**Background**

We build welding cells for small and medium fabrication shops. Each cell needs a floor-standing six-axis robot arm for arc welding. The torch's cable must run through the forearm and the wrist, because cables outside snag on fixtures. We order by yearly contract: 1,000 arms a year, in the middle price class.

**Goals**

- Payload 10 kg; the wrist centre reaches 1,454 mm from the first axis.
- The torch and its cable load the wrist with up to 20 N m about the roll and bend axes, and 11 N m about the flange axis.
- Speeds of at least 150°/s on the first three axes, 270°/s in roll, 190°/s in bend and 650°/s at the flange.
- Travel of at least ±150° at the waist, ±170° in roll, ±90° in bend and ±180° at the flange.
- The torch tip returns to a taught point within ±0.1 mm.
- The arm holds its pose when power is cut.

**Constraints**

- Mass at most 190 kg, for our hoists.
- Two shifts a day amid spatter and grinding dust; IP54.
- Foot: four M16 bolts on a 270 mm square; two 12 mm dowels, 200 mm apart fore and aft, each 145 mm from the centre line, on opposite sides.
- Torch: cable 38 mm across; its mount has a 61 mm spigot and eight M4 screws on an 84 mm circle.
- Our cabinet has six 220 V servo drives with 24 V brake outputs. Its cables end in two 40-contact heavy-duty plugs, size 16B.
- Welding current, 250 A at 60% duty, must pass the first axis inside the arm. Two 8 mm gas hoses and a four-core feeder cable must go on to the elbow.
- The wire reel's bracket has four M8 screws, 100 x 60 mm apart, and turns with the waist. The feeder's has four M6, 26 x 24 mm apart, and sits at the elbow.

**Design reasoning**

## What the reach costs at the shoulder

The wrist centre must reach 1,454 mm. I take 170 mm from waist axis to shoulder, a 614 mm lower arm, and an elbow with 200 mm of rise and 640 mm of forearm: 170 + 614 + √(640² + 200²) = 1,454.5 mm. The flange lies 115 mm further on.

Stretched level, the payload alone loads the shoulder with 10 × 9.81 × 1.40 = 137 N m. With the links' estimated masses the total is about 530 N m, and about 175 N m at the elbow. A payload centred further out, up to the wrist's 20 N m, adds 9 N m to both. About the waist axis the stretched arm has some 75 kg m². At 169°/s that is ½ × 75 × 2.95² = 330 J.

A kilogram in mid-forearm costs the shoulder about 9.5 N m, and one in mid-lower-arm 3 N m. So every casting from the elbow outward is aluminium. Base, waist and lower arm can be iron.

## Getting a 38 mm cable past three wrist drives

| Choice | Taken | Rejected, and why |
|---|---|---|
| Bend and flange motors | Across the forearm, above an open trough | Behind the elbow, with two tubes round the 50 mm bore: with 3 mm walls and 2 mm gaps they need 70 mm, and the roll reducer's hollow input has 57 |
| Flange drive | Belt, bevels and a hollow gear | A motor on the wrist: 118 mm long beside the bore, with wires across the bend axis |
| Last flange stage | 15 to 75 spur teeth | A second hollow strain wave unit: no play, but dearer, and the bevels stay |
| Shoulder | Motor and reducer alone | A spring balancer: it would bring 530 N m below the reducer's rating, but adds a linkage, and the motor holds the load without it |

The forearm is a fork. Its two beams hold the wrist between them, and each has a belt under its own cover. The roll axis has a 50 mm bore and the flange 44 mm.

## Six axes, need against supply

Motor torque is taken at 80% efficiency.

| Axis | Need, N m | Motor, ratio | Motor holds, N m | Gearing rated / peak, N m | Speed |
|---|---|---|---|---|---|
| J1 waist | acceleration only | 2 kW, 121 | 620 | 412 / 1,029 | 169°/s |
| J2 shoulder | 530 | 2 kW, 121 | 620 | 412 / 1,029 | 169°/s |
| J3 elbow | 175 | 1 kW, 121 | 310 | 167 / 412 | 169°/s |
| J4 roll | 20 + 6 own weight | 400 W, 54 | 55 | 30 / 48 | 301°/s |
| J5 bend | 20 + 3 own weight | 150 W, 75 | 29 | 25 / 56 | 220°/s |
| J6 flange | 11 | 150 W, 35.6 | 14 | 15 / 30 | 743°/s |

J1 to J3 use cycloidal reducers, whose own main bearings carry the arm, so no slewing ring is needed. Their motors turn at 169 / 6 × 121 = 3,410 rpm, of 3,500 allowed. J2 and J3 exceed their rated torque when stretched, but stay near half of peak. The rating is a mean load for 6,000 hours, so a cell that works stretched all day wears them sooner.

At mid-length the lower arm is a closed box, 126 x 75 mm with 8 mm walls. J2's peak bends it at about 1,029,000 / 94,600 = 11 MPa there. The openings near the hubs are weaker, and their stress is still to be worked out.

J4 and J5 use strain wave units behind toothed belts. J6's belt turns a cross shaft on the bend axis, then bevels of 20 to 32 teeth, then the hollow gear. Bending the wrist therefore turns the flange by 1 / (1.6 × 5), an eighth of the angle, and the controller must take that out.

## When the controller fails to stop it

Polyurethane buffers on the lower arm meet soft steel pins two degrees past the limits of J2 and J3. In a runaway the pin bends and is replaced, but both joints' pins are too weak. J2's pin takes at most 16 kN × 17 mm = 270 J; the arm and the rotor alone bring 240 + 76 = 316, and a motor that pushes on adds 1,029 / 0.12 × 0.017 = 146. J3's motor pushes with 412 / 0.09 = 4.6 kN, and its pin can yield at 4.5. Both need stronger pins, and bores that bear them. At J1 a lug under the waist meets a capped rib on the base. That stop takes an overrun at teaching speed, not the full 330 J. At full speed the arm could break through it toward people, so this need is missed: before release J1 needs a stop that holds in a test at full speed, with the arm stretched, 10 kg on it and the motor still pushing. Still to be worked out are a part that yields, its room between base and waist, and the castings that bear it. The motor's rotor, about 0.0012 kg m² at 357 rad/s, adds 76 J to the arm's 330. To take these 406 J within 15 mm, at the lug's radius of 171 mm, the stop must hold 27 kN on average, and the motor at the gearing's peak adds 1,029 / 0.171 = 6 kN.

## Pieces at a thousand a year

The large links have closed rooms for grease, cables and motors. Sand cores make those, and die-casting tools for pieces of this size would not pay at this volume. The cost is draft, usually 1°, and 3 mm of stock on most machined faces. Paired bearing seats in these castings are finished in one set-up.

| Pieces | Material | Process |
|---|---|---|
| Base, waist, lower arm | ductile iron | sand cast, milled, painted |
| Elbow housing, forearm, wrist housing | A356, T6 | sand cast, milled, painted |
| Elbow, belt and forearm covers | A356 | sand cast, faced, painted |
| Connector plate, flat covers, lid | steel DC01 | laser-cut, painted |
| Coil guard and cheek | steel DC01 | laser-cut, bent, painted |
| Motor plates, harness bars | S235 | laser-cut, tapped, zinc-plated |
| Roll spindle, trunnion, shafts, tool flange | C45 | turned |
| Pinion shaft, hollow gear | 42CrMo4 | turned, ground, hobbed |
| Roll pulley, bend cap, wrist plate, rear cap | 6061-T6 | turned, milled |
| Stop pins | S235 | turned, blackened |
| J1 stop cap | TPU | injection-moulded |
| Flat gaskets | NBR; foam over the J1 motor | die-cut |

Motors, reducers, bearings, belts, bevels, seals, connectors and stop buffers are bought. Every motor has a brake and an absolute encoder.

## Cables that turn with the joints

The body harness folds in a loop round the J1 pedestal. The welding lead has the other half of the same ring. It consists of two 25 mm² wires: 250 × √0.6 = 194 A, or 3.9 A/mm². It ends at a socket on the waist, and begins behind the base at an insulated coupler: a bare stud would rely on the installer's cable boot, which can be forgotten. The coupler's pin is dead until the source's cable is plugged on, and is then covered. The cable's half comes in the box with the arm, and I allow 250 mm behind the base for it and the cable's bend. The harness, gas hoses and feeder cable go on through the lower arm to the elbow, held on both sides of J2 and J3.

The wrist motors' harness lies in a loose coil round the roll spindle's neck, which takes up ±190°. Apart from the torch's cable, no wire crosses J5 or J6.

## Building it and keeping it greased

1. Line the base. Screw the J1 and J2 reducers to the waist, set it down, and screw the J1 carrier from below. Fit both motors.
2. Fit the lower arm.
3. On the bench, build elbow, roll drive and forearm. Slide the complete wrist between the beams, and fit its cap and trunnion from outside. Fit the wrist motors and belts.
4. Screw this upper arm on, then fit the J3 motor.
5. Lay the finished harnesses. Their plugs pass bare holes, and slit bushes follow.
6. Close the covers and set the zeros against engraved plates.

Pipes bring J1's grease ports outside, so greasing needs no cover off. Slotted motor plates tension the belts.

## Verdict on the brief

| Target | Verdict |
|---|---|
| 10 kg, 1,454 mm | met: J2 and J3 need at most 539 and 184 N m, and their motors hold 620 and 310; both above rated torque when stretched |
| Wrist loads 20, 20, 11 N m | met: 26, 23, 11 with own weight, gearing rated 30, 25, 15; bend has room for 5 N m of own weight, and I estimate 3 |
| Speeds | met: 169, 301, 220, 743°/s |
| Travel | met: ±167° waist, ±190° roll, −105° to +130° bend, ±210° flange |
| ±0.1 mm | to be tested |
| Holds its pose | to be tested: J2's brake must hold 539 / 121 = 4.5 N m, which its order must name |
| 190 kg | met: 170 kg |
| Two shifts | open: 6,000 hours are 375 days of 16 hours. The reducers' life must be worked out from the buyer's cycles |
| IP54 | to be tested; wiring rooms have gaskets and bushes |
| Foot, plugs, brackets | met: bolts on 270 mm, dowels at ±100 and ±145 mm, two 16B sockets, brackets 100 x 60 and 26 x 24 mm |
| 220 V drives | voltage met, also for the 24 V brakes. Question to the buyer: do they give up to 9 A, and read 17-bit encoders? |
| Torch mount | met for a spigot up to 5 mm long: the flange's screw heads fill the other 3 mm of its 8 mm recess, and would leave only 2 mm of a 5 mm one. Question to the buyer: how long is the spigot? A longer one needs a deeper recess |
| 38 mm torch cable | met for size: 44 mm at the narrowest bore; its life at full wrist bend is to be tested |
| Welding, gas and feeder lines | met: 194 A through terminals for 250 A; hoses and feeder cable reach the elbow |
| Middle price | not costed: needs quotes for castings and bought units |

Weak spots that stay open:

- **Flange play.** The spur pair's 0.04 mm on a 37.5 mm radius gives 3.7 arcmin, and the bevels bring it to about 5. A torch tip 60 mm off the axis can then move 0.09 mm, nearly half of the whole ±0.1 mm band. If the test fails, the last stage must be the strain wave unit.
- **Harness at J1.** The drum's height bends it more tightly than I would like, so its flexing life needs a test; if it is short, the drum must grow.
- **Castings.** Thick places may hold small voids, so the first ones should be X-rayed, and their feeders changed where voids show.

Not accepted, and to be changed before release:

- **J1's stop.** It is for teaching speed only. The model doesn't have the stop for full speed yet.
- **J2's and J3's stops.** Their pins are too weak against a pushing motor, and J2's even without the push. Both need stronger ones.

design.py (build123d, millimetres) builds the pieces and their assembly, and ends with product, the parts list, where each made piece names the folder of its shop programs. Its other words: bodies: what moves as one, the first standing still; joins: how the copies of a body hold; joints: a tree, each at 0 in the pose drawn; couples: gears, screws, belts and cables; order: each copy with the way it comes from, and how far; show: about six seconds of the product at work; stands: false if it is held, hung or bolted down; mounted: what a wall, door or bench holds; yearly: how many are made in a year; spec: the ratings, loads, sizes and flows of such a product; drives: what moves each axis; tools: tool points with their payload; harnesses: wires and cables with their ends, holds and runs, cut to length. Part 1 of 4:

FILE: design.py
"""Six-axis hollow-wrist welding arm: 1,454 mm reach, 10 kg payload."""
import math
from dataclasses import dataclass, replace
from functools import cache
from itertools import accumulate, pairwise

from build123d import *


# ---------------------------------------------------------------- axes
SHOULDER_X, SHOULDER_Z = 170, 459  # J2 from the foot's centre
ARM_LENGTH = 614  # J2 to J3
ELBOW_RISE = 200  # J3 to the J4 line
ROOT_X = 265  # J3 to the forearm's root face
FOREARM_LENGTH = 640 - ROOT_X  # root face to J5
FLANGE_X = 115  # J5 to the tool face
POSE = {"J1": 0, "J2": -13, "J3": -10, "J4": 0, "J5": 88, "J6": 0}  # from: lower arm upright, forearm level, flange forward
TRAVEL = {"J1": (-167, 167), "J2": (-90, 155), "J3": (-150, 85), "J4": (-190, 190), "J5": (-105, 130), "J6": (-210, 210)}

X, Y, Z = Vector(1, 0, 0), Vector(0, 1, 0), Vector(0, 0, 1)
AXES = {"X": X, "Y": Y, "Z": Z}
BASE = Location()
WAIST = Rot(0, 0, POSE["J1"])
ARM = WAIST * Pos(SHOULDER_X, 0, SHOULDER_Z) * Rot(0, POSE["J2"], 0)
ELBOW = ARM * Pos(0, 0, ARM_LENGTH) * Rot(0, POSE["J3"], 0)
FOREARM = ELBOW * Pos(ROOT_X, 0, ELBOW_RISE) * Rot(POSE["J4"], 0, 0)
WRIST = FOREARM * Pos(FOREARM_LENGTH, 0, 0) * Rot(0, POSE["J5"], 0)
FLANGE = WRIST * Rot(POSE["J6"], 0, 0)

STOCK, CROWN = 3, 5  # on the machined faces of castings; at the parting, on those that need draft
DRAFT = 1
K5, N7, G6 = 0.003, 0.01, 0.02  # bearing seats: over the radius of a shaft; under the diameter of a tight bore, and over that of a sliding one


# ---------------------------------------------------------------- shapes that several pieces use
def across(axis, level):
    """The plane square to that axis; it is drawn on in (y, z), (x, z) or (x, y)."""
    return {"X": Plane.YZ.offset(level), "Y": Plane.XZ.offset(-level), "Z": Plane.XY.offset(level)}[axis]


def rounded(*corners):
    """A polygon of corners (u, v) or (u, v, radius)."""
    points, turns = [Vector(*c[:2]) for c in corners], []
    for k, (p, c) in enumerate(zip(points, corners)):
        back, on = (points[k - 1] - p).normalized(), (points[(k + 1) % len(points)] - p).normalized()
        half = math.radians(back.get_angle(on)) / 2
        turns.append([p + back * c[2] / math.tan(half), p + (back + on).normalized() * c[2] * (1 / math.sin(half) - 1), p + on * c[2] / math.tan(half)] if len(c) > 2 else [p])
    edges = []
    for turn, following in zip(turns, turns[1:] + turns[:1]):
        edges += [Edge.make_three_point_arc(*turn)] if len(turn) > 1 else []
        edges.append(Edge.make_line(turn[-1], following[0]))
    face = Face(Wire(edges))
    return face if face.normal_at().Z > 0 else -face


def oblong(u0, u1, v0, v1, radius):
    return rounded((u0, v0, radius), (u1, v0, radius), (u1, v1, radius), (u0, v1, radius))


def tangents(r1, r2, distance):
    """Where the upper outer tangent touches two circles that lie on the u axis, the first at the origin."""
    lean = math.asin((r1 - r2) / distance)
    way = Vector(math.sin(lean), math.cos(lean))
    return way * r1, X * distance + way * r2


def teardrop(first, r1, second, r2):
    """Two circles and what lies between their tangents."""
    span = Vector(second) - Vector(first)
    a, b = tangents(r1, r2, span.length)
    c, d = Vector(b.X, -b.Y), Vector(a.X, -a.Y)
    rim = Wire([Edge.make_line(d, c), Edge.make_three_point_arc(c, (span.length + r2, 0), b), Edge.make_line(b, a), Edge.make_three_point_arc(a, (-r1, 0), d)])
    return Pos(*first) * Rot(0, 0, math.degrees(math.atan2(span.Y, span.X))) * Face(rim)


def prism(outline, axis, start, end):
    return Solid.extrude(across(axis, start) * outline, AXES[axis] * (end - start))


def rod(d, axis, start, end, at=(0, 0)):
    return prism(Pos(*at) * Face(Wire.make_circle(d / 2)), axis, start, end)


def draft_over(depth):
    return depth * math.tan(math.radians(DRAFT))


def drafted(outline, axis, parting, *ends, taper=DRAFT):
    """The outline lies on the parting, and narrows by the draft toward each end."""
    plane = across(axis, parting)
    with BuildPart() as body:
        for height in ((end - parting) * plane.z_dir.dot(AXES[axis]) for end in ends):
            half = extrude(outline, abs(height), taper=taper, mode=Mode.PRIVATE)
            add(half if height > 0 else half.mirror(Plane.XY))
    return plane * body.part.solid()


def boss(d, axis, root, tip, at=(0, 0)):
    """A cast rod with draft; d is at its tip."""
    foot = Plane(across(axis, root).from_local_coords(at), z_dir=AXES[axis] * (tip - root))
    return Solid.make_cone(d / 2 + draft_over(abs(tip - root)), d / 2, abs(tip - root), foot)


def crowned(x0, x1, pull, parting=0):
    """What lies between two end faces as cast: they fall away by the draft on both sides of the parting."""
    fall, low, high = draft_over(300), parting - 300, parting + 300
    return prism(rounded((x0, parting), (x0 + fall, low), (x1 - fall, low), (x1, parting), (x1 - fall, high), (x0 + fall, high)), {"Y": "Z", "Z": "Y"}[pull], -400, 400)


def lofted(rows, axis, wall=0):
    """A smooth body through rows (level, u0, u1, v0, v1, corner radius); with wall, the room inside it."""
    return Solid.make_loft([(across(axis, s) * oblong(u0 + wall, u1 - wall, v0 + wall, v1 - wall, max(r - wall, 4))).outer_wire() for s, u0, u1, v0, v1, r in rows])


def half_section(*corners):
    """The outline (radius, z) of a round piece, to be revolved about Z."""
    return Plane.XZ * rounded(*corners)


def seams(part, first, second):
    """The edges of part in which two of its bodies meet."""
    return [e for e in part.edges() if all(body.shell().distance_to(e @ 0.4) < 0.01 for body in (first, second))]


def on(at, up, right):
    """A frame at a point: z along up, x along right."""
    return Plane(at, x_dir=right, z_dir=up).location


def lift(z):
    return Pos(0, 0, z)


FLIP = Rot(180, 0, 0)  # the same place, seen from the other side
CENTRE = [(0, 0)]


def polar(r, degrees):
    return r * math.cos(math.radians(degrees)), r * math.sin(math.radians(degrees))


def ring(pcd, count, first=0):
    return [polar(pcd / 2, first + k * 360 / count) for k in range(count)]


def grid(us, vs):
    return [(u, v) for u in us for v in vs]


# ---------------------------------------------------------------- machined features; the programs are written from these
PITCH = {3: 0.5, 4: 0.7, 5: 0.8, 6: 1, 8: 1.25, 10: 1.5, 14: 2}  # ISO 261, coarse
CLEAR = {3: 3.4, 4: 4.5, 5: 5.5, 6: 6.6, 8: 9, 10: 11, 14: 15}  # ISO 273
LEAD_IN = 0.6
EDGE_BREAK = 0.3  # chamfer on the cut edges of castings and long plates that a hand meets; they are drawn square
RING_LEAD, RING_SLOPE = 2.5, 14  # length and degrees of the lead-in for an O-ring


@dataclass
class Holes:
    """Like holes that go down from a face. Tapped: d and depth are the thread's."""
    name: str
    face: Location
    spots: list
    d: float
    depth: float
    tapped: bool = False
    through: bool = True
    reamed: bool = False
    fine: float = 0  # pitch, if it isn't the coarse one
    sink: float = 0  # diameter of a counterbore that ends on the face
    over: float = 0  # height of the metal that the counterbore passes
    passage: float = 0  # the tap drill goes on to this depth

    @property
    def pitch(self):
        return self.fine or PITCH[self.d]

    @property
    def drill(self):
        return round(self.d - self.pitch + 0.01, 1) if self.tapped else self.d

    @property
    def drill_depth(self):
        return self.passage or self.depth + (3 * self.pitch if self.tapped and not self.through else 0)

    def places(self, z=0):
        return [self.face * Pos(u, v, z) for u, v in self.spots]

    def cutters(self):
        r, core = self.d / 2, self.drill / 2
        mouth = [(0, self.over + 0.5), (self.sink / 2, self.over + 0.5), (self.sink / 2, 0), (r, 0)] if self.sink else [(0, self.over + 0.5), (r, self.over + 0.5)]
        pilot = [(core, -self.depth), (core, -self.drill_depth)] if self.drill_depth > self.depth else []
        end = [(r, -self.depth - 0.5), (0, -self.depth - 0.5)] if self.through else [(r, -self.depth), *pilot, (0, -self.drill_depth - 0.6 * core)]
        hole = Solid.revolve(half_section(*mouth, *end), 360, Axis.Z)
        return [place * hole for place in self.places()]


def tapped(name, face, spots, d, depth, through=False, **more):
    return Holes(name, face, spots, d, depth, True, through, **more)


@dataclass
class Seat:
    """A round bore that goes down from a face, or with no depth a round facing."""
    name: str
    face: Location
    d: float
    depth: float = 0
    open_d: float = 0  # what is open before this cut
    fit: bool = False  # H7, with a lead-in
    over: float = STOCK + 0.5
    island: float = 0  # diameter of a boss that stays
    behind: bool = False  # it is faced from the other side, through the bore
    in_line: bool = False  # it is finished from the other side, in one set-up with the joint's second seat

    def cutters(self):
        r, inner = self.d / 2, self.island / 2
        mouth = [(r + LEAD_IN, 0.1), (r + LEAD_IN, 0), (r, -LEAD_IN)] if self.fit else [(r, self.over)]
        return [self.face * Solid.revolve(half_section((inner, mouth[0][1]), *mouth, (r, -self.depth), (inner, -self.depth)), 360, Axis.Z)]


@dataclass
class RingLead:
    """The lead-in for an O-ring at the mouth of a bore; it is cut from the other side, through the bore."""
    name: str
    face: Location
    d: float

    def cutters(self):
        r, slope = self.d / 2, math.tan(math.radians(RING_SLOPE))
        return [self.face * lift(-RING_LEAD - 1) * Solid.make_cone(r - slope, r + slope * (RING_LEAD + 0.5), RING_LEAD + 1.5)]


def zero_pin(face):
    """Takes the pointer pin against which the previous link's zero plate is read"""
    return Holes("zero pin", face, CENTRE, 3, 4, through=False, over=1)


def machine(*features):
    """Cuts the features out of the part that is being built."""
    if features:
        add([cutter for feature in features for cutter in feature.cutters()], mode=Mode.SUBTRACT, clean=False)


# ---------------------------------------------------------------- outer bodies of the links
FOOT_REAR, FOOT_HALF, FOOT_HIGH = -285, 160, 25
DRUM_R, DRUM_TOP, BOX_TOP = 157.5, 170, 150
BOX_NECK, NECK_X, FLARE_X = 110, -183, -212  # the rear box narrows to clear the anchor bolts
STOP_RIB, STOP_CAP = rounded((-145, 8), (-214, 11, 4), (-214, -11, 4), (-145, -8)), teardrop((-229, 0), 18, (-150, 0), 14)  # the J1 stop and its buffer


def box_plan(wall, rear):
    side = [(-60, BOX_NECK - wall), (NECK_X - wall / 2, BOX_NECK - wall, 12 + wall), (FLARE_X - wall / 2, FOOT_HALF - wall, 6), (rear, FOOT_HALF - wall)]
    return rounded(*side, *[(c[0], -c[1], *c[2:]) for c in side[::-1]])


def stop_rib(plan=STOP_RIB, high=13, corner=2):
    with BuildPart() as rib:
        extrude(across("Z", BOX_TOP - 2) * plan, high + 2, taper=3)
        fillet(rib.edges().group_by(Axis.Z)[-1], corner)
    return rib.part


@cache
def base_skin():
    rear = FOOT_REAR - STOCK - 2
    foot = across("Z", -STOCK) * rounded((rear, -FOOT_HALF), (FOOT_HALF, -FOOT_HALF, 15), (FOOT_HALF, FOOT_HALF, 15), (rear, FOOT_HALF))
    with BuildPart() as box:
        extrude(across("Z", -STOCK) * box_plan(0, rear), BOX_TOP + STOCK, taper=DRAFT)
        fillet([e for e in box.edges().group_by(Axis.Z)[-1] if abs(e.center().Y) > 1], 3)
    with BuildPart() as skin:
        revolve(half_section((0, 0), (DRUM_R + 14, 0), (DRUM_R + 14, FOOT_HIGH), (DRUM_R + 1, FOOT_HIGH, 9), (DRUM_R - 1.6, DRUM_TOP + STOCK), (0, DRUM_TOP + STOCK)), Axis.Z)
        extrude(foot, 200, taper=DRAFT, mode=Mode.INTERSECT)
        extrude(foot, FOOT_HIGH + STOCK, taper=DRAFT)
        add([box.part, stop_rib()])
    return skin.part


WAIST_BOTTOM, LID_Z = 172, 308
WAIST_ROWS = {  # angle: radius at the bottom, radius and height of the deck's rim; a bowl under the J2 motor, a cone on the arm's side
    -2: (181, 251, 388), 20: (177, 238, 378), 45: (175, 220, 339), 70: (175, 199, 313), 95: (176, 185, 303), 120: (184, 187, 303), 150: (208, 209, 303),
    180: (230, 230, 303), 210: (206, 204, 303), 240: (181, 173, 302), 270: (175, 161, 301), 295: (175, 153, 314), 320: (175, 141, 359), 340: (175, 155, 383), 352: (175, 176, 386)}
UPRIGHT_R, UPRIGHT_Y, UPRIGHT_TOE, UPRIGHT_LEAN = 101, (-56, 8), 188, 18
J1_SEAT_Z, J1_BOSS_D, J2_SEAT_Y, J3_SEAT_Y = 112, 196, -58, -56  # where the reducers' flanges lie
WAIST_PARTING = UPRIGHT_Y[1]  # its side jackets draw along y; those under the skirt and over the deck draw along z
J2_STOPS, J3_STOPS = ((199, 342), (83, 380)), ((91, 23), (3, 89))  # pins for the forward and the backward end
# A buffer on the lower arm meets each pin two degrees past the controller's limit. In a runaway the soft pin bends, and is replaced:
# J2's at 11 to 16 kN, which takes 240 J in 17 mm; J3's at 4.5 to 7 kN, which takes 50 J in 9 mm. Their bores bear 290 and 190 MPa at most.
STOP_PINS, STOP_HIGH, OVERRUN = {"J2": (16, 26), "J3": (12, 22)}, 25, 2  # diameter, depth in the casting
BUFFER_D, BUFFER_HIGH, BUFFER_STUD = 20, 10, 8
CABLE_BOX = (-134, 70, 204, LID_Z - 2, 56)  # rear, front, bottom, top, radius of the nose
CABLE_BOX_Y = -219
REEL_PAD, REEL_Y = (-68, 62, 196, 286, 14), 188  # for the wire reel
WELL_Z = 333  # the rim of the J1 motor's well lies level with the end of the motor's body


def lid_outline(past):
    """It reaches so far past the cable box's face."""
    y = CABLE_BOX_Y - past
    return rounded((-135, y), (-62, y), (-84, -140, 60), (-78, 140, 14), (-136, 138, 40), (-209, 68, 100), (-225, 0, 90), (-202, -62, 100), (-137, -126, 50))


def well_rim(grow=0):
    x, y0, y1 = 76 + grow, -82 - grow, 112 + grow
    return rounded((-x, y0, 22 + grow), (x, y0, 22 + grow), (x, y1, 30 + grow), (-x, y1, 30 + grow))


@cache
def waist_body(wall=0):
    """The waist's round body under its deck; with wall, the room inside."""
    def rib(angle, foot, rim, high):
        bottom, corner, middle = Vector(foot, WAIST_BOTTOM - STOCK), Vector(rim, high), Vector(50, 324 + 20 * math.cos(math.radians(angle)))
        side, deck = (bottom - corner).normalized(), (middle - corner).normalized()
        mitre = (side + deck) / side.cross(deck).length  # the wall keeps its thickness round the rim
        with BuildLine(mode=Mode.PRIVATE) as line:
            FilletPolyline([(*polar(p.X, angle), p.Y) for p in (bottom - X * wall, corner + mitre * wall, middle - Y * wall)], radius=14 - wall)
        return line.wire().order_edges()

    def hoop(zone, share):
        points = [edges[zone] @ share for edges in ribs]
        return Wire([Edge.make_spline(points, parameters=list(WAIST_ROWS)), Edge.make_line(points[-1], points[0])])  # it closes inside the upright

    ribs = [rib(angle, *row) for angle, row in WAIST_ROWS.items()]
    zones = [Shell.make_loft([hoop(zone, k / steps) for k in range(steps + 1)]) for zone, steps in enumerate((1, 4, 1))]  # side, rounding, deck
    return Solid(Shell([Face(hoop(0, 0)), *[face for zone in zones for face in zone.faces()], Face(hoop(2, 1))]))


@cache
def upright():
    hub = Vector(SHOULDER_X, SHOULDER_Z)
    front, rear, toe = hub + (X * UPRIGHT_R).rotate(Axis.Z, -UPRIGHT_LEAN), hub - X * UPRIGHT_R, Vector(UPRIGHT_TOE, WAIST_BOTTOM - 2 * STOCK)
    with BuildSketch() as side:
        with BuildLine():
            Polyline(rear, (rear.X, toe.Y), toe)
            FilletPolyline(toe, (toe.X, front.Y - (front.X - toe.X) / math.tan(math.radians(UPRIGHT_LEAN))), front, radius=8)
            ThreePointArc(front, hub + Y * UPRIGHT_R, rear)
        make_face()
    with BuildPart() as plate:
        add(drafted(side.face(), "Y", WAIST_PARTING, UPRIGHT_Y[0]))
        split(bisect_by=across("Z", WAIST_BOTTOM - STOCK))
        fillet([e for e in plate.edges().group_by(Axis.Y)[0] if e.center().Z > WAIST_BOTTOM], 5)
    return plate.part.solid()


def stop_bosses(joint, spots, seat_y):
    d, depth = STOP_PINS[joint]
    return [boss(d + 14, "Y", seat_y + depth + 10, seat_y, at) for at in spots]


def stop_holes(joint, spots, seat_y):
    d, depth = STOP_PINS[joint]
    return Holes("stop pins", across("Y", seat_y).location, spots, d, depth + 1, through=False, reamed=True, sink=d + 2, over=8)


@cache
def waist_skin():
    (x0, x1, z0, z1, nose), bodies = CABLE_BOX, (waist_body(), upright())
    with BuildPart() as skin:
        add(bodies)
        fillet([e for e in seams(skin.part, *bodies) if e.center().Y < 0], 12)
        loft([across("Y", y) * rounded((x0 - grow, z0 - flare / 2, 24), (x1 + flare, z0 - flare / 2, 24), (x1 + flare, z1 + grow, nose + flare), (x0 - grow, z1 + grow, 5))
              for y, flare in ((CABLE_BOX_Y - STOCK, 0), (-175, 3), (-110, 20)) for grow in [draft_over(y - CABLE_BOX_Y)]])
        add([prism(lid_outline(STOCK), "Z", LID_Z - 22, LID_Z + STOCK), drafted(oblong(*REEL_PAD), "Y", 140, REEL_Y + STOCK), drafted(well_rim(draft_over(40)), "Z", WELL_Z - 40, WELL_Z)])
        revolve(half_section((0, J1_SEAT_Z - STOCK), (J1_BOSS_D / 2, J1_SEAT_Z - STOCK), (J1_BOSS_D / 2 + 1, WAIST_BOTTOM - 10, 16), (J1_BOSS_D / 2 + 11, WAIST_BOTTOM), (0, WAIST_BOTTOM)), Axis.Z)
        add(rod(191, "Y", J2_SEAT_Y - STOCK, UPRIGHT_Y[1] + 2 + STOCK, (SHOULDER_X, SHOULDER_Z)))
        add([drafted(oblong(162, 180, -17, 17, 5), "Z", WAIST_BOTTOM, 153), *stop_bosses("J2", J2_STOPS, J2_SEAT_Y)])  # the stops of J1 and J2
    return skin.part


ARM_ROWS = [  # z, rear, front, outer side, inner side, corner radius
    (0, -96, 96, -133, -86, 10), (25, -97, 92, -136, -86, 11), (65, -98, 79, -146, -87, 13), (115, -101, 57, -163, -93, 16), (165, -104, 37, -176, -101, 18),
    (220, -108, 23, -182, -106, 18), (290, -111, 15, -183, -108, 18), (370, -108, 17, -183, -108, 18), (440, -99, 28, -177, -104, 18),
    (500, -88, 46, -162, -94, 16), (550, -80, 63, -146, -84, 13), (590, -75, 72, -136, -81, 11), (ARM_LENGTH, -74, 74, -133, -81, 10)]
ARM_WALL = 8
J3_MARK, J6_MARK = on((71.5, -107, 583), X.rotate(Axis.Y, 10), Z.rotate(Axis.Y, 10)), on((90, 0, 59), Z, Y)  # pads for the flat zero plates
MARK_PAD = (-26, 26, -7, 7, 2)
J1_MARK_Y, J2_MARK_ANGLE, J4_MARK_ANGLE, J5_MARK_ANGLE = -24, 19, 45, 20  # the angles lie below the level
SHOULDER_FLOOR, ELBOW_FLOOR = -120, -112  # floors of the hubs' scoops
SCOOPS = (SHOULDER_FLOOR, (0, 0), 86, (-24, 142), 25), (ELBOW_FLOOR, (0, ARM_LENGTH), 64, (-36, 475), 24)  # floor; middle and radius at the hub and at the tip


def hub_end(row, way):
    """Half a turn of a row about its joint's axis."""
    z, _, r, y0, y1, corner = row
    return Solid.revolve(across("Z", z) * rounded((0, y0), (r, y0, corner), (r, y1, corner), (0, y1)), 180, Axis((0, 0, z), Y * way))


def scoop(floor, outline):
    with BuildPart() as hollow:
        extrude(across("Y", floor - 80) * outline, -80, taper=2)
        fillet(hollow.edges().group_by(Axis.Y)[-1], 12)
    return hollow.part.solid()


def buffer_faces(joint, pins, hub, sense):
    """Where a joint's two buffers stand on the arm: z toward the pin that each meets, x away from the hub."""
    faces = []
    for (x, z), end, side in zip(pins, TRAVEL[joint][::-1], (1, -1)):
        turn, toward = math.degrees(math.atan2(x, z)) - sense * (end + side * OVERRUN), X * side * sense
        faces.append(Pos(hub) * Rot(0, turn, 0) * on(Z * math.hypot(x, z) - toward * (STOP_PINS[joint][0] / 2 + BUFFER_HIGH), toward, Z))
    return faces


BUFFER_FACES = [buffer_faces("J2", [(x - SHOULDER_X, z - SHOULDER_Z) for x, z in J2_STOPS], Vector(0, J2_SEAT_Y - 15, 0), 1), buffer_faces("J3", J3_STOPS, Vector(0, J3_SEAT_Y - 15, ARM_LENGTH), -1)]
BUFFER_HOLES = [tapped("stop buffer", face, CENTRE, 6, BUFFER_STUD + 2) for faces in BUFFER_FACES for face in faces]


def stop_lug(faces):
    corners = [(face * Pos(out, 0, 0)).position for face, outs in zip(faces, ((-12, 13), (13, -12))) for out in outs]
    return prism(rounded(*[(p.X, p.Z, 2) for p in corners]), "Y", -104, faces[0].position.Y + 11)


@cache
def arm_skin():
    with BuildPart() as skin:
        add([lofted(ARM_ROWS, "Z"), hub_end(ARM_ROWS[0], 1), hub_end(ARM_ROWS[-1], -1)])
        whole = skin.part
        for hollow in (scoop(floor, teardrop(*outline)) for floor, *outline in SCOOPS):
            add(hollow, mode=Mode.SUBTRACT)
            fillet(seams(skin.part, whole, hollow), 8)
        add([stop_lug(faces) for faces in BUFFER_FACES])
        add(prism(rounded((30, 100), (66, 100), (60, 132, 5), (30, 134)), "Y", -116, -97))  # the tab on the front edge
        add(J3_MARK * prism(oblong(*MARK_PAD), "Z", -6, 0))
    return skin.part


BARREL_R, BARREL_X = 83, (88, 262)
NECK_Y, ELBOW_PARTING = (-54, 22), -4
PORT_AT, PORT_D = (126, 60), 56  # the J3 and J4 cables leave the neck here
SHELF_Z = 102
NECK = ((-82, -82, 60), (32, -82, 60), (246, 132, 30), (246, ELBOW_RISE), (122, ELBOW_RISE), (122, 82, 34), (48, 82, 50), (12, SHELF_Z, 30), (-44, SHELF_Z, 20), (-82, 40, 60))
BULGE_Y = -122  # joint of the elbow cover
BULGE_ROWS = [(-20, 110, 254, 108, 276, 26), (-70, 111, 252, 109, 273, 32), (BULGE_Y - STOCK, 112, 250, 110, 269, 38)]
DOME_ROWS = [(BULGE_Y + 1, 112, 250, 110, 269, 38), (-145, 114, 248, 112, 267, 39), (-165, 118, 242, 116, 261, 40), (-181, 127, 230, 125, 250, 38), (-189, 138, 217, 137, 238, 32), (-192, 151, 203, 151, 224, 24)]
J4_MOTOR_Y = 133
EAR_R, EAR_FRONT = 42, 98  # it carries the J4 motor
SPOUT = Pos(106, -157, 90) * Rot(0, 210, 0)
SPOUT_ROWS = ((21, 22), (29, 22), (27, 20), (17, 8), (12, -30), (8, -64))  # at each row of the dome: half width, reach past the mouth


@cache
def elbow_skin():
    y0, y1 = NECK_Y
    with BuildPart() as neck:  # it flares into the cable bulge and the barrel
        flare = prism(rounded((y0, -120), (y1, -120), (y1, 112, 40), (y1 + 50, 168, 30), (y1 + 50, 260), (-108, 260), (-108, 126, 24), (y0, 104, 40)), "X", -120, 300)
        side = drafted(rounded(*NECK), "Y", ELBOW_PARTING, -120, 80)
        add(side)
        add(flare, mode=Mode.INTERSECT)
        fillet([e for e in seams(neck.part, side, flare) if e.center().Z < ELBOW_RISE - 1], 8)
    rear = BARREL_X[0] - CROWN
    with BuildPart() as skin:
        add([neck.part, rod(2 * BARREL_R, "X", 0, 300, (0, ELBOW_RISE)) & crowned(rear, BARREL_X[1] + CROWN, "Y", ELBOW_PARTING), lofted(BULGE_ROWS, "Y")])
        add(prism(belt_case(), "X", 0, 300) & crowned(rear, EAR_FRONT + CROWN, "Y", ELBOW_PARTING))
        add([boss(147, "Y", 0, J3_SEAT_Y - STOCK), boss(158, "Y", 0, y1 + 2 + STOCK), boss(PORT_D, "Y", 0, y1 + 2 + STOCK, PORT_AT)])
        add(stop_bosses("J3", J3_STOPS, J3_SEAT_Y))
    return skin.part


def belt_case(inset=0):
    return teardrop((0, ELBOW_RISE), BARREL_R - 1 - inset, (J4_MOTOR_Y, ELBOW_RISE), EAR_R - inset)


def dome_section(row, half, reach):
    y, x0, x1, z0, z1, r = row
    tips = [(p.X, p.Z, half / 2) for p in ((SPOUT * Pos(side * half, 0, reach)).position for side in (1, -1))]
    return across("Y", y) * rounded((x1, z0, r), (x1, z1, r), (x0, z1, r), (x0, z0 + 2.6 * half, 2 * half), *tips, (x0 + 1.7 * half, z0, half))


@cache
def elbow_cover_skin():
    with BuildPart() as skin:
        loft([dome_section(row, *spout) for row, spout in zip(DOME_ROWS, SPOUT_ROWS)])
        split(bisect_by=Plane(SPOUT), keep=Keep.BOTTOM)
    return skin.part


BEAM_R, BEAM_IN, BEAM_MIDDLE, BEAM_OUT, COVER_OUT = 57, 68, 76, 87, 102
BEAM_DROP = 12  # the beams fall toward the wrist
BEAM_ROWS = ((300, -42, 168), (220, -22, 164), (145, -3, 171), (92, -2, 192), (58, -17, 212), (32, -28, 180), (6, -2, 90), (6, 52, 90), (44, 101, 13), (100, 105, -2), (170, 97, -9), (270, 79, -11))  # x, z, heading
COLLAR_R, TROUGH_R, WINDOW_X = 80, 39, (178, 290)


@cache
def beam_outline(inset=0):
    """The side of a beam, and of its cover."""
    end = [Vector(FOREARM_LENGTH, 0) + Vector(polar(BEAM_R - inset, a - BEAM_DROP)) for a in (90, 0, -90)]
    points = [end[2], *[Vector(x, z) + Vector(polar(inset, heading - 90)) for x, z, heading in BEAM_ROWS], end[0]]
    headings = [Vector(polar(1, h)) for h in (180 - BEAM_DROP, *[row[2] for row in BEAM_ROWS], -BEAM_DROP)]
    steps = accumulate((math.dist(a[:2], b[:2]) for a, b in pairwise([(363, -56), *BEAM_ROWS, (387, 56)])), initial=0)
    return -Face(Wire([Edge.make_spline(points, headings, parameters=list(steps), scale=False), Edge.make_three_point_arc(*end)]))


def beams(half, inset=0):
    """Both beams and all between them, with draft from the middle."""
    return Solid.make_loft([(across("Y", y) * beam_outline(inset + draft_over(abs(y) - BEAM_MIDDLE))).outer_wire() for y in (-half, 0, half)], ruled=True)


def trough(grow=0):
    """The torch cable's way under the motors, and the window between the beams."""
    r, (tip, wide) = TROUGH_R + grow, WINDOW_X
    with BuildPart() as way:
        with BuildSketch(across("X", 17 - 4 * grow)):
            with BuildLine():
                ThreePointArc((-r, 0), (0, r), (r, 0))
                FilletPolyline((r, 0), (r + 9, -62 - grow), (-r - 9, -62 - grow), (-r, 0), radius=30 + grow)
            make_face()
        extrude(amount=wide)
        with BuildSketch(across("Z", -120)):
            with BuildLine():
                EllipticalCenterArc((wide, 0), wide - tip + grow, BEAM_IN + grow, start_angle=90, arc_size=180)
                Polyline((wide, BEAM_IN + grow), (500, BEAM_IN + grow), (500, -BEAM_IN - grow), (wide, -BEAM_IN - grow))
            make_face()
        extrude(amount=260)
    return way.part


def torch_way():
    return trough() + rod(44, "X", -40, 30)


@cache
def forearm_skin():
    with BuildPart() as chin:  # the barrel's round goes on, and is swept up into the beams
        collar, sweep_up = rod(2 * COLLAR_R, "X", -CROWN - 1, 150), prism(rounded((-3, -100), (38, -40, 130), (135, 12), (200, 48), (200, -100)), "Y", -100, 100)
        add(collar)
        add(sweep_up, mode=Mode.SUBTRACT)
        fillet([e for e in seams(chin.part, collar, sweep_up) if e.geom_type != GeomType.LINE], 6)
    with BuildPart() as skin:
        add([chin.part & crowned(-CROWN, 300, "Y"), beams(BEAM_OUT + STOCK)])
        add(torch_way(), mode=Mode.SUBTRACT)
        add(rod(80, "Y", -BEAM_IN - 1, STOCK - BEAM_IN, (FOREARM_LENGTH, 0)))
    return skin.part


WRIST_HALF, WRIST_R, WRIST_REAR, WRIST_FRONT, SLOT_HALF = 66, 52, -30, 100, 23
WRIST_ROWS = [(0, -66, 66, -52, 52, 6), (30, -66, 66, -52, 52, 7), (62, -63, 63, -56, 56, 18), (WRIST_FRONT + CROWN + 1, -58, 58, -58, 58, 26)]


@cache
def wrist_skin():
    def section(x, y0, y1, z0, z1, r):
        fall = draft_over(z1)
        return across("X", x) * rounded((y0 + fall, z0, r), (y1 - fall, z0, r), (y1, 0), (y1 - fall, z1, r), (y0 + fall, z1, r), (y0, 0))

    rim = WRIST_HALF - draft_over(WRIST_R)
    with BuildPart() as skin:
        revolve(across("X", 0) * rounded((-WRIST_HALF, 0), (WRIST_HALF, 0), (rim, WRIST_R, 6), (-rim, WRIST_R, 6)), Axis((0, 0, 0), -Y), 180)
        loft([section(*row) for row in WRIST_ROWS])
        add([J6_MARK * prism(oblong(*MARK_PAD), "Z", -6, 0), rod(50, "Y", 60, WRIST_HALF + 2)])
        add(crowned(-100, WRIST_FRONT + CROWN, "Z"), mode=Mode.INTERSECT)
        add(drafted(oblong(-90, 48, -SLOT_HALF, SLOT_HALF, 18), "Z", 0, -80, 80, taper=-DRAFT), mode=Mode.SUBTRACT)
        add(drafted(oblong(-90, WRIST_REAR - STOCK, 0, 90, 5), "Z", 0, -80, 80, taper=-DRAFT), mode=Mode.SUBTRACT)
    return skin.part


# ---------------------------------------------------------------- bought units
@dataclass(frozen=True)
class Motor:
    """An AC servo motor with brake and encoder. The flange's face is z = 0 and the shaft points up."""
    watts: int
    torque: float  # rated, N m
    amps: float
    side: float
    length: float
    flange: float
    pilot: float
    pcd: float
    screw: int
    shaft: tuple  # diameter, length, width of the key
    sockets: tuple  # power, encoder: plug, middle of the mouth, way out
    grams: int
    top_rpm: int = 5000  # it is rated at 3000

    @property
    def spots(self):
        return ring(self.pcd, 4 if self.side > 40 else 2, 45)

    @property
    def levels(self):
        """Where the windings end, and where the brake ends."""
        return -round(0.62 * self.length), -self.length + 22


BIG_MOTOR = Motor(2000, 6.4, 9.0, 130, 175, 12, 110, 145, 8, (19, 45, 6), (("M17 7", (79, -17, -122), (0, 0, 1)), ("M12 8", (77, 17, -122), (0, 0, 1))), 8600, 3500)
ELBOW_MOTOR = Motor(1000, 3.2, 4.5, 130, 135, 12, 110, 145, 8, (19, 45, 6), (("M17 7", (79, 12, -98), (0, 1, 0)), ("M12 8", (77, 12, -70), (0, 1, 0))), 6100, 3500)
ROLL_MOTOR = Motor(400, 1.27, 2.5, 60, 140, 7, 50, 70, 4, (14, 30, 5), (("M12 power 6", (40, -10, -100), (0, 0, 1)), ("M12 8", (40, 11, -100), (0, 0, 1))), 1700)
WRIST_MOTOR = Motor(150, 0.48, 1.4, 40, 118, 5, 30, 46, 4, (8, 25, 3), (("Micro-Fit 2x3", (20, 0, -86), (1, 0, 0)), ("JST PHD 2x4", (20, 0, -107), (1, 0, 0))), 750)
ENCODER_D = 84  # of the large motors' caps


def motor_outline(m):
    """The body's section: a square with cut corners, relieved for the flange screws."""
    with BuildSketch() as outline:
        Rectangle(m.side, m.side)
        Circle(0.57 * m.side, mode=Mode.INTERSECT)
        with Locations(ring(m.pcd, 4, 45)):
            Circle(m.screw + 0.2 + m.side // 100 * 3, mode=Mode.SUBTRACT)
    return outline.sketch


@cache
def make_motor_stator(m):
    windings, _ = m.levels
    with BuildPart() as stator:
        with BuildSketch():
            Rectangle(m.side, m.side)
            Circle(m.pcd / 2 + 1.2 * m.screw, mode=Mode.INTERSECT)
            with Locations(m.spots):
                Circle(CLEAR[m.screw] / 2, mode=Mode.SUBTRACT)
        extrude(amount=-m.flange)
        extrude(motor_outline(m), windings)
        r, high = m.pilot / 2 - 0.02, 7 if m.side > 100 else 2.5
        groove = o_ring_groove(r, PILOT_GROOVE) if m.side > 100 else []
        revolve(half_section((0, 0), (r, 0), *groove, (r, high - 0.5), (r - 0.5, high), (0, high)), Axis.Z)
        add([rod(m.shaft[0] + 0.1, "Z", windings, high), rod(0.5 * m.side + 1, "Z", windings + 6, -m.flange - 6)], mode=Mode.SUBTRACT)
    return stator.part


@cache
def make_motor_rotor(m):
    (d, length, key), (windings, brake) = m.shaft, m.levels
    with BuildPart() as rotor:
        revolve(half_section((0, brake - 8), (d / 2, brake - 8), (d / 2, length - 0.5), (d / 2 - 0.5, length), (0, length)), Axis.Z)
        add([rod(0.5 * m.side, "Z", windings + 6.1, -m.flange - 6.1), rod(0.6 * m.side, "Z", windings - 5, windings - 2), rod(0.4 * m.side, "Z", brake - 9, brake - 7)])  # magnets, brake disc, code disc
        add(prism(oblong(-key / 2, key / 2, 0.3 * length, length - 2, key / 2 - 0.1), "X", 0, d / 2 + 0.4 * key))  # DIN 6885 key
        if m.side > 100:
            add(rod(6, "Z", length - 18, length), mode=Mode.SUBTRACT)
    return rotor.part


@cache
def make_motor_brake(m):
    windings, end = m.levels
    with BuildPart() as brake:
        extrude(lift(windings) * motor_outline(m), end - windings)
        for plug, at, out in m.sockets * (m.side > 40):  # angled sockets, each on a foot
            add(Plane(at, z_dir=out) * rod(21 if "M17" in plug else 16, "Z", -17, 0))
            middle = Vector(at) - Vector(out) * 10
            add(prism(oblong(middle.Y - 6, middle.Y + 6, end + 1, middle.Z + 6, 3), "X", m.side / 2, at[0]))
        add([rod(m.shaft[0] + 1, "Z", end, windings), rod(0.6 * m.side + 2, "Z", windings - 5.3, windings)], mode=Mode.SUBTRACT)
    return brake.part


@cache
def make_motor_encoder(m):
    _, start = m.levels
    r = min(m.side / 2 - 1, ENCODER_D / 2)
    with BuildPart() as encoder:
        revolve(half_section((0, -m.length), (r, -m.length, 3), (r, start), (r - 4, start), (r - 4, start - 12), (0, start - 12)), Axis.Z)
        if m.side == 40:
            add(prism(oblong(-9, 9, -m.length + 5, start - 5, 1), "X", r - 3, m.side / 2))
    return encoder.part


@dataclass(frozen=True)
class Cycloid:
    """A two-stage cycloidal reducer. Its flange seats on z = 0 and the output faces up."""
    size: str
    torque: tuple  # rated, peak
    flange_d: float
    flange: float
    body_d: float
    body: tuple  # from, to
    out_d: float
    carrier: tuple
    pcd: float
    screw: int
    out_pcd: float
    out_step: float  # degrees between the screws of a group
    out_screw: int
    motor: Motor
    depth: float  # from the seat to the motor's flange
    grams: tuple  # case, carrier, a main bearing, input gear

    @property
    def spots(self):
        return ring(self.pcd, 16, 11.25)

    @property
    def out_spots(self):
        return [polar(self.out_pcd / 2, side + k * self.out_step) for side in (0, 180) for k in (-1, 0, 1)]

    @property
    def bearings(self):
        return self.body[0] + 2, self.body[1] - 18


CYCLOID_RATIO = 121
BIG_REDUCER = Cycloid("40E", (412, 1029), 190, 22, 160, (-18, 34), 135, (-34, 42), 175, 8, 98, 35, 14, BIG_MOTOR, 68, (3300, 5200, 400, 380))
ELBOW_REDUCER = Cycloid("20E", (167, 412), 145, 20, 124, (-16, 31), 105, (-26, 39), 135, 6, 66, 38, 10, ELBOW_MOTOR, 80, (1700, 2500, 250, 400))
MAIN_BEARING_W = 12
CASE_GROOVE, PILOT_GROOVE = -7.6, 4.1


def o_ring_groove(r, z):
    """For a 2 mm cord, in a spigot of that radius."""
    return (r, z - 1.35), (r - 1.58, z - 1.35), (r - 1.58, z + 1.35), (r, z + 1.35)


def make_main_bearing(c):
    return make_ring(c.body_d - 40, c.body_d - 16, MAIN_BEARING_W)


@cache
def make_cycloid_case(c):
    r, (z0, z1), (b0, b1), seat = c.body_d / 2 - 0.02, c.body, c.bearings, c.body_d / 2 - 8
    with BuildPart() as case:
        revolve(half_section((seat, z0), (r - 1, z0), (r, z0 + 1), *o_ring_groove(r, CASE_GROOVE), (r, 0), (c.flange_d / 2, 0), (c.flange_d / 2, c.flange, 1), (r, c.flange), (r, z1, 1),
                             (c.out_d / 2 + 0.05, z1), (c.out_d / 2 + 0.05, z1 - 5), (seat, z1 - 5), (seat, b1), (seat - 5, b1), (seat - 5, b0 + MAIN_BEARING_W), (seat, b0 + MAIN_BEARING_W)), Axis.Z)
        machine(Holes("flange", lift(c.flange), c.spots, CLEAR[c.screw], c.flange))
    return case.part


@cache
def make_cycloid_carrier(c):
    """With its discs and crankshafts."""
    r, (z0, z1), (b0, b1), seat = c.out_d / 2 - 0.02, c.carrier, c.bearings, c.body_d / 2 - 20
    grooves = [p for b in (b0, b1) for p in ((r - 3, b), (seat, b), (seat, b + MAIN_BEARING_W), (r - 3, b + MAIN_BEARING_W))]
    with BuildPart() as carrier:
        revolve(half_section((17, z0), (r - 3, z0), *grooves, (r, b1 + MAIN_BEARING_W + 1), (r, z1 - 1), (r - 1, z1), (12.1, z1), (12.1, z1 - 16), (17, z1 - 16)), Axis.Z)
        add([rod(c.out_screw, "Z", z1 - 24, z1, at) for at in c.out_spots], mode=Mode.SUBTRACT)
    return carrier.part


def input_screw_seat(c):
    """Height of the floor under the input gear's M6 x 60 screw."""
    return c.motor.shaft[1] - c.depth + 48


@cache
def make_cycloid_input(c):
    (d, length, key), top = c.motor.shaft, c.carrier[1] - 4
    tip = length - c.depth
    with BuildPart() as gear:
        revolve(half_section((d / 2 + 0.6, tip - 36), (15, tip - 36), (15, top - 16), (12, top - 13), (12, top), (5.5, top), (5.5, input_screw_seat(c)), (3.3, input_screw_seat(c)), (3.3, tip),
                             (d / 2 + 0.01, tip), (d / 2 + 0.01, tip - 35.4)), Axis.Z)
        add(keyway(d, key, tip - 36, tip), mode=Mode.SUBTRACT)
    return gear.part


def keyway(d, key, z0, z1, play=0.02):
    """DIN 6885, in a hub."""
    half, floor = (key + play) / 2, d / 2 + 0.47 * key
    return prism(rounded((0, -half), (floor, -half), (floor, half), (0, half)), "Z", z0, z1)


def turned(*corners, cuts=()):
    with BuildPart() as piece:
        revolve(half_section(*corners), Axis.Z)
        machine(*cuts)
    return piece.part


@cache
def make_ring(bore, outside, width):
    """A bearing's ring, or a washer."""
    return turned((bore / 2, 0), (outside / 2, 0), (outside / 2, width), (bore / 2, width))


BEARINGS = {"608": (8, 22, 7), "6000": (10, 26, 8), "6900": (10, 22, 6), "6810": (50, 65, 7), "6824": (120, 150, 16), "crossed": (60, 90, 13)}  # bore, outside, width; the ball bearings are to ISO 15


def raceway(size, play=0):
    """Where the rings part."""
    bore, outside, w = BEARINGS[size]
    r, h = bore / 2 + 0.16 * (outside - bore), 0.11 * (outside - bore)  # the balls or rollers are one ridge on the inner ring
    return (r + 4 * play, 0), (r + play, w / 2 - h), (r + h + play, w / 2), (r + play, w / 2 + h), (r + 4 * play, w)


@cache
def make_inner_ring(size):
    bore, _, w = BEARINGS[size]
    return turned((bore / 2, 0.3), (bore / 2 + 0.3, 0), *raceway(size), (bore / 2 + 0.3, w), (bore / 2, w - 0.3))


@cache
def make_outer_ring(size):
    _, outside, w = BEARINGS[size]
    return turned((outside / 2 - 0.3, 0), (outside / 2, 0.3), (outside / 2, w - 0.3), (outside / 2 - 0.3, w), *raceway(size, 0.05)[::-1])


def make_lip_seal(shaft, outside, w):
    r, rim = shaft / 2, outside / 2
    return turned((r + 1, 0), (rim, 0), (rim, w - 0.5), (rim - 0.5, w), (rim - 1.5, w), (rim - 1.5, 1.5), (r + 2.2, 1.5), (r + 2.2, w - 0.5), (r + 1, w - 0.5), (r, 0.75 * w), (r, 0.65 * w))


@cache
def make_o_ring(bore):
    with BuildPart() as o_ring:
        Torus(bore / 2 + 1, 1)
    return o_ring.part


# The large-bore strain wave unit of J4: its flange seats on z = 0 from below, the output faces up.
ROLL_RATIO, ROLL_FLANGE, ROLL_BODY_D, ROLL_OUT_D, ROLL_OUT_Z, ROLL_IN_D, ROLL_IN_Z = 30, 12, 114, 100, 52, 74, -18
ROLL_SPOTS, ROLL_OUT_SPOTS, ROLL_IN_SPOTS = ring(128, 12, 15), ring(88, 8, 22.5), ring(65, 6)


def make_roll_reducer_case():
    r = ROLL_BODY_D / 2 - 0.02
    return turned((37.05, -ROLL_FLANGE), (69, -ROLL_FLANGE), (69, 0), (r, 0), (r, 45), (r - 1, 46), (50.05, 46), (50.05, 41), (54.05, 37), (50.05, 33), (50.05, 27.9), (42.1, 27.9), (42.1, -2), (37.05, -2),
                  cuts=[Holes("flange", Location(), ROLL_SPOTS, CLEAR[4], ROLL_FLANGE)])


def make_roll_reducer_output():
    r = ROLL_OUT_D / 2 - 0.02
    return turned((41, 2), (42, 2), (42, 28), (r, 28), (r, 33), (r + 4, 37), (r, 41), (r, ROLL_OUT_Z - 0.5), (r - 0.5, ROLL_OUT_Z), (33.05, ROLL_OUT_Z), (33.05, 30), (41, 30),
                  cuts=[Holes("threads", lift(ROLL_OUT_Z), ROLL_OUT_SPOTS, 5, 10)])


def make_roll_reducer_input():
    r = ROLL_IN_D / 2 - 0.02
    return turned((28.5, ROLL_IN_Z), (r, ROLL_IN_Z), (r, -1.9), (40.9, -1.9), (40.9, 16), (33, 16), (33, 48), (28.5, 48), cuts=[Holes("threads", lift(ROLL_IN_Z) * FLIP, ROLL_IN_SPOTS, 3, 7)])


# The flat strain wave unit of J5: its outer ring lies on the wrist at z = 0, its circular spline on the beam.
BEND_RATIO, BEND_D, BEND_RING, BEND_HIGH, BEND_PILOT = 50, 90, 16, 30, 50  # the wave generator passes the pilot on its shaft
BEND_SPOTS, BEND_FIXED_SPOTS = ring(80, 8, 22.5), ring(60, 8, 22.5)


def make_bend_reducer_output():
    r = BEND_D / 2 - 0.02
    return turned((24.5, 0), (r - 0.5, 0), (r, 0.5), (r, BEND_RING), (35.05, BEND_RING), (35.05, 10), (37.05, 8), (35.05, 6), (35.05, 2), (25.4, 2), (25.4, 24), (24.5, 24),
                  cuts=[Holes("ring", lift(BEND_RING), BEND_SPOTS, CLEAR[4], BEND_RING)])


def make_bend_reducer_spline():
    return turned((27, 3), (35, 3), (35, 6), (37, 8), (35, 10), (35, BEND_HIGH), (BEND_PILOT / 2, BEND_HIGH), (BEND_PILOT / 2, 26.5), (25.5, 26.5), (25.5, 16), (27, 16),
                  cuts=[Holes("threads", lift(BEND_HIGH), BEND_FIXED_SPOTS, 3, 8)])


def make_bend_reducer_generator():
    """Recessed for the end screw and washer that clamp it on its shaft against the thrust of the mesh."""
    with BuildPart() as generator:
        revolve(half_section((4.01, 19), (7, 19), (7, 16), (23.9, 16), (24.4, 16.5), (24.4, 24), (7, 24), (7, 27.3), (4.01, 27.3)), Axis.Z)
        add(keyway(8, 2, 16, 28), mode=Mode.SUBTRACT)
    return generator.part


@dataclass(frozen=True)
class Belt:
    """A round-tooth (HTD) belt with its two pulleys. The driven one is at the origin, the motor's on +x."""
    pitch: int
    teeth: int
    driven: int
    driver: int
    turn: float = 0  # of the driven pulley, as drawn

    def radius(self, teeth):
        return teeth * self.pitch / (2 * math.pi)

    @property
    def land(self):
        """From the cords to the pulley's rim."""
        return {3: 0.38, 5: 0.57}[self.pitch]

    @property
    def centres(self):
        free, step = self.pitch * (self.teeth - (self.driven + self.driver) / 2), self.radius(self.driven - self.driver)
        return (free + math.sqrt(free ** 2 - 8 * step ** 2)) / 4

    @property
    def driver_turn(self):
        return (self.turn * self.driven + 180 * (self.teeth % 2)) / self.driver


BELT_W, PULLEY_FACE = 9, 10.5
J5_SLOPE, J6_SLOPE = 16.5, 12.5  # the belts rise from the wrist to the motors
J4_BELT, J5_BELT, J6_BELT = Belt(5, 96, 54, 30), Belt(3, 194, 36, 24), Belt(3, 264, 80, 18, POSE["J5"] - J6_SLOPE)

def make_belt(b):
    r1, r2, c = b.radius(b.driven), b.radius(b.driver), b.centres
    lean = math.asin((r1 - r2) / c)
    wrap, run = r1 * (math.pi / 2 + lean), c * math.cos(lean)

    def point(s, out):
        """s along the cords from behind the driven pulley, out away from them."""
        s = (s + b.teeth * b.pitch / 2) % (b.teeth * b.pitch) - b.teeth * b.pitch / 2
        along = min(max(abs(s) - wrap, 0), run) / run
        angle = math.pi + min(abs(s), wrap) / r1 + max(abs(s) - wrap - run, 0) / r2
        r = r1 + (r2 - r1) * along + out
        return c * along + r * math.cos(angle), math.copysign(1, s) * r * math.sin(angle)

    middles, half = [k * b.pitch + math.radians(b.turn) * r1 for k in range(b.teeth)], 0.27 * b.pitch
    teeth = [edge for s in middles for edge in (Edge.make_three_point_arc(point(s - half, 0.04 - b.land), point(s, -b.land - 0.3 * b.pitch), point(s + half, 0.04 - b.land)),
                                                Edge.make_line(point(s + half, 0.04 - b.land), point(s + b.pitch - half, 0.04 - b.land)))]
    back = teardrop((0, 0), r1 + 0.27 * b.pitch, (c, 0), r2 + 0.27 * b.pitch)
    with BuildPart() as belt:
        extrude(lift(-BELT_W / 2) * Face(back.outer_wire(), [Wire(teeth)]), BELT_W, dir=Z)
    return belt.part


def pulley_groove(b, teeth):
    """The three arcs of an HTD groove on +x. At 5 mm pitch it is 2.2 deep and R1.6, and flares into the rim through tips of R0.43."""
    rim, floor_r, tip_r = b.radius(teeth) - b.land, 0.32 * b.pitch, 0.086 * b.pitch
    middle, reach, apart = X * (rim - 0.12 * b.pitch), rim - tip_r, floor_r + tip_r
    turn = math.degrees(math.acos((reach ** 2 + middle.X ** 2 - apart ** 2) / (2 * reach * middle.X)))

    def tip(side):
        centre = Vector(polar(reach, side * turn))
        out, inward = centre.normalized(), (middle - centre).normalized()
        return [centre + toward.normalized() * tip_r for toward in (out, out + inward, inward)]

    before, behind = tip(-1), tip(1)[::-1]
    return [Edge.make_three_point_arc(*points) for points in (before, (before[-1], middle - X * floor_r, behind[0]), behind)]


def pulley_outline(b, teeth):
    groove, step = pulley_groove(b, teeth), 360 / teeth
    land = Edge.make_three_point_arc(groove[-1] @ 1, polar(b.radius(teeth) - b.land, step / 2), (groove[0] @ 0).rotate(Axis.Z, step))
    return Face(Wire([edge.rotate(Axis.Z, k * step) for k in range(teeth) for edge in (*groove, land)]))


SET_SCREW_Z = -10.25


def make_motor_pulley(b, m):
    """The belt's middle is z = 0."""
    (d, _, key), half = m.shaft, PULLEY_FACE / 2
    with BuildPart() as pulley:
        extrude(lift(-half) * pulley_outline(b, b.driver), PULLEY_FACE)
        add([rod(2 * b.radius(b.driver) + 4, "Z", z, z + 1) for z in (half, -half - 1)] + [rod(d + 10, "Z", -half - 9, -half)])
        add([rod(d + 0.02, "Z", -20, 20), keyway(d, key, -20, 20), rod(4, "Y", 0, 20, (0, SET_SCREW_Z))], mode=Mode.SUBTRACT)
    return pulley.part


def make_wrist_pulley(b):
    """With a short hub, and recessed for the end screw."""
    half = PULLEY_FACE / 2
    with BuildPart() as pulley:
        extrude(lift(-half) * pulley_outline(b, b.driven), PULLEY_FACE)
        add(rod(20, "Z", -7, -half))
        add([rod(10.02, "Z", -20, 20), keyway(10, 3, -20, 20), rod(17, "Z", 3.5, 20)], mode=Mode.SUBTRACT)
    return pulley.part


def flank(teeth, shift, r, backlash):
    """Half the angle of an involute tooth of module 1 and 20 degrees at radius r, in degrees."""
    pressure = math.radians(20)
    at_r = math.acos(min(teeth / 2 * math.cos(pressure) / r, 1))
    return math.degrees((math.pi / 2 + 2 * shift * math.tan(pressure) - backlash) / teeth + math.tan(pressure) - pressure - math.tan(at_r) + at_r)


BEVEL_PINION, BEVEL_WHEEL, BEVEL_FACE = 20, 32, 5.5
BEVEL_BACKLASH = 0.015  # on each gear of the ground pair; the mesh is set by the shims behind the pinion's hub and in the rear cap


def make_bevel_gear(teeth, mate, bore, key, front, back, hub, first):
    """Module 1. The cones' tip is the origin and the gear lies below it; first is the angle of a gap."""
    cone, reach = math.atan2(teeth, mate), math.hypot(teeth, mate) / 2
    virtual, toe = teeth / math.cos(cone), 1 - BEVEL_FACE / reach

    def heel(h, side=0):
        return Vector(teeth / 2 + h * math.cos(cone), side, h * math.sin(cone) - mate / 2)

    half = [polar(virtual / 2 + h, 180 / virtual - flank(virtual, 0, virtual / 2 + h, BEVEL_BACKLASH)) for h in (-1.25, -0.5, 0, 0.5, 1.2)]
    gap = [heel(u - virtual / 2, v) for u, v in half] + [heel(u - virtual / 2, -v) for u, v in half[::-1]]
    cutter = Solid.make_loft([Wire.make_polygon([p * k for p in gap]) for k in (toe - 0.05, 1.05)], ruled=True)
    rim = [(p.X, p.Z) for p in (heel(-1.8), heel(1), heel(1) * toe, heel(-1.6) * toe)]
    with BuildPart() as gear:
        revolve(half_section((bore / 2, -back), (hub / 2, -back), (hub / 2, rim[0][1] - 1), *rim, (rim[-1][0] - 0.5, -front), (bore / 2, -front)), Axis.Z)
        add([Rot(0, 0, first + k * 360 / teeth) * cutter for k in range(teeth)] + [keyway(bore, key, -back, -front + 1, play=0)], mode=Mode.SUBTRACT)  # P9
    return gear.part


HEADS = {3: (5.5, 2.5), 4: (7, 3), 5: (8.5, 4), 6: (10, 5), 8: (13, 6), 10: (16, 8), 14: (21, 12)}  # ISO 4762: head, key
BUTTONS = {3: (5.7, 2), 4: (7.6, 2.5), 5: (9.5, 3)}  # ISO 7380


def hexagon(flats, z0, z1):
    return prism(rounded(*ring(flats / math.cos(math.pi / 6), 6)), "Z", z0, z1)


@cache
def make_screw(standard, d, length):
    head, key = (HEADS if standard == "ISO4762" else BUTTONS)[d]
    high = d if standard == "ISO4762" else 0.55 * d
    crown = [(head / 2, 0.9 * d), (head / 2 - 0.1 * d, d)] if standard == "ISO4762" else [(head / 2, 0.08 * d), (0.45 * head, 0.22 * d), (0.2 * head, high)]
    with BuildPart() as screw:
        revolve(half_section((0, -length), (0.4 * d, -length), (d / 2, 0.1 * d - length), (d / 2, 0), (head / 2, 0), *crown, (0, high)), Axis.Z)
        add(hexagon(key, 0.45 * high, high), mode=Mode.SUBTRACT)
    return screw.part


@cache
def make_set_screw(d, length, key):
    """ISO 4026, and the DIN 906 grease plug."""
    with BuildPart() as screw:
        revolve(half_section((0, -length), (d / 2 - 0.6, -length), (d / 2, 0.6 - length), (d / 2, 0), (0, 0)), Axis.Z)
        add(hexagon(key, -length / 2, 0), mode=Mode.SUBTRACT)
    return screw.part


@cache
def make_key(width, length, form="A"):
    """DIN 6885, lying along x on z = 0: form A has round ends, B square ones."""
    with BuildPart() as key:
        with BuildSketch():
            (SlotOverall if form == "A" else Rectangle)(length, width)
        extrude(amount=width)
    return key.part


def make_dowel(d, length):
    return turned((0, 0), (d / 2 - 0.3, 0), (d / 2, 0.8), (d / 2, length - 0.8), (d / 2 - 0.3, length), (0, length))


@cache
def make_grommet(bore, hole, wall, slit=False):
    """Its collar lies on z = 0, and its lip catches behind the wall; with no bore, a blind one. A slit one goes round its cable after the plugs have passed the hole."""
    r = hole / 2
    with BuildPart() as grommet:
        revolve(half_section((bore / 2, -wall - 2.5), (r - 0.5, -wall - 2.5), (r + 0.8, -wall), (r, -wall), (r, 0), (r + 1.5, 0), (r + 1.5, 2, 1), (bore / 2, 2)), Axis.Z)
        if slit:
            Box(0.1, hole, 2 * wall + 6, align=(Align.CENTER, Align.MIN, Align.CENTER), mode=Mode.SUBTRACT)
    return grommet.part


CLIP_T, CLIP_NUT = 1.8, 6  # its foot; with a clinch nut


def clip_eye(d):
    """From a P-clip's screw to the middle of its bundle."""
    return Vector(d / 2 + 7.5, 0, d / 2 + 2.3)


@cache
def make_p_clip(d, nut=False):
    eye = clip_eye(d)
    with BuildPart() as clip:
        add([rod(d + 4.6, "Y", -6, 6, (eye.X, eye.Z)), prism(rounded((-6, -6, 4), (eye.X, -6), (eye.X, 6), (-6, 6, 4)), "Z", 0, CLIP_T)])
        if nut:
            add(rod(8.7, "Z", CLIP_T, CLIP_NUT))
        add([rod(d, "Y", -6, 6, (eye.X, eye.Z)), rod(5 if nut else 5.3, "Z", 0, CLIP_NUT)], mode=Mode.SUBTRACT)
    return clip.part


SOCKET_SPOTS, SOCKET_CUT_OUT, SOCKET_FLANGE = grid((-16, 16), (-51.5, 51.5)), (35, 86), 4  # size 16B bulkhead housing


@cache
def make_heavy_socket():
    with BuildPart() as socket:
        add([prism(oblong(-21.5, 21.5, -56.5, 56.5, 4), "Z", 0, SOCKET_FLANGE), prism(oblong(-20, 20, -46, 46, 4), "Z", 0, 29), prism(oblong(-17, 17, -42, 42, 2), "Z", -14, 0)])
        add([rod(7, "X", -26, 26, (v, 17)) for v in (-26, 26)])  # the locking levers and their pivots
        add([prism(teardrop((26 * way, 17), 6, (42 * way, 38), 4), "X", u, u + 2) for u in (-25, 23) for way in (-1, 1)] + [rod(6, "X", -24, 24, (42 * way, 38)) for way in (-1, 1)])
        add([prism(oblong(-17, 17, -42, 42, 2), "Z", 17, 29)] + [rod(CLEAR[4], "Z", 0, SOCKET_FLANGE, at) for at in SOCKET_SPOTS], mode=Mode.SUBTRACT)
        add([rod(1.6, "Z", 17, 26, at) for at in grid(range(-9, 10, 6), range(-27, 28, 6))])
    return socket.part


@cache
def make_bulkhead_fitting(thread, bore):
    """A push-in gas union, or a round socket, whose hexagon lies on a wall at z = 0."""
    with BuildPart() as fitting:
        add([hexagon(thread + 3, 0, 5), rod(thread, "Z", -8, 14), rod(thread - 3, "Z", -16, 17)])
        add(rod(bore, "Z", -16 if bore < 10 else 6, 17), mode=Mode.SUBTRACT)
    return fitting.part


@cache
def make_panel_nut(thread):
    with BuildPart() as nut:
        add(hexagon(PANEL_NUTS[thread], 0, PANEL_NUT_HIGH))
        add(rod(thread, "Z", 0, PANEL_NUT_HIGH), mode=Mode.SUBTRACT)
    return nut.part


PANEL_NUTS, PANEL_NUT_HIGH = {14: 17, 16: 19, 20: 24}, 4  # thread: flats
TERMINAL_SPOTS, TERMINAL_FOOT = [(-19, 0), (19, 0)], 8


# Inside, each welding lug is clamped on a brass shoulder by a spring washer and an M8 nut at 9 N m, and is covered with shrink sleeve.
TERMINAL_SEAT, SOCKET_SEAT, STUD_L, LUG_T, LUG_WASHER, LUG_NUT_HIGH = -18, -20, 15, 3, (8.4, 18, 2), 6.8
SOCKET_KEY = (4, 12)  # width, reach from the axis; it lies in a notch of the cover, and takes the twist of the plug


def make_welding_terminal():
    """An insulated coupler: its pin is dead until the welding source's cable is plugged on, and is then covered."""
    with BuildPart() as terminal:
        add([prism(oblong(-25, 25, -15, 15, 6), "Z", 0, TERMINAL_FOOT), rod(24, "Z", TERMINAL_SEAT + 3, 18), rod(18, "Z", TERMINAL_SEAT, 0), rod(13, "Z", 17, 48), prism(oblong(-2, 2, 0, 8.5, 1), "Z", 36, 42), rod(8, "Z", TERMINAL_SEAT - STUD_L, 0)])
        add([rod(CLEAR[4], "Z", 0, TERMINAL_FOOT, at) for at in TERMINAL_SPOTS], mode=Mode.SUBTRACT)
    return terminal.part


def socket_key(play=0):
    width, reach = SOCKET_KEY
    return oblong(-width / 2 - play, width / 2 + play, -reach - play, 0, 0.5)


def make_welding_socket():
    with BuildPart() as socket:
        revolve(half_section((0, SOCKET_SEAT - STUD_L), (4, SOCKET_SEAT - STUD_L), (4, SOCKET_SEAT), (9, SOCKET_SEAT), (9, -8), (10, -8), (10, 0), (13, 0), (13, 3, 1), (0, 3)), Axis.Z)
        add(prism(socket_key(), "Z", -2.7, 0))
        add(rod(13, "Z", -16, 3), mode=Mode.SUBTRACT)
    return socket.part


@cache
def make_lug_nut():
    with BuildPart() as nut:
        add(hexagon(13, 0, LUG_NUT_HIGH))
        add(rod(8, "Z", 0, LUG_NUT_HIGH), mode=Mode.SUBTRACT)
    return nut.part


PIPE_HEAD_D, PIPE_HEAD, DRAIN_PIPE, FILL_PIPE = 15, 16, 200, 170
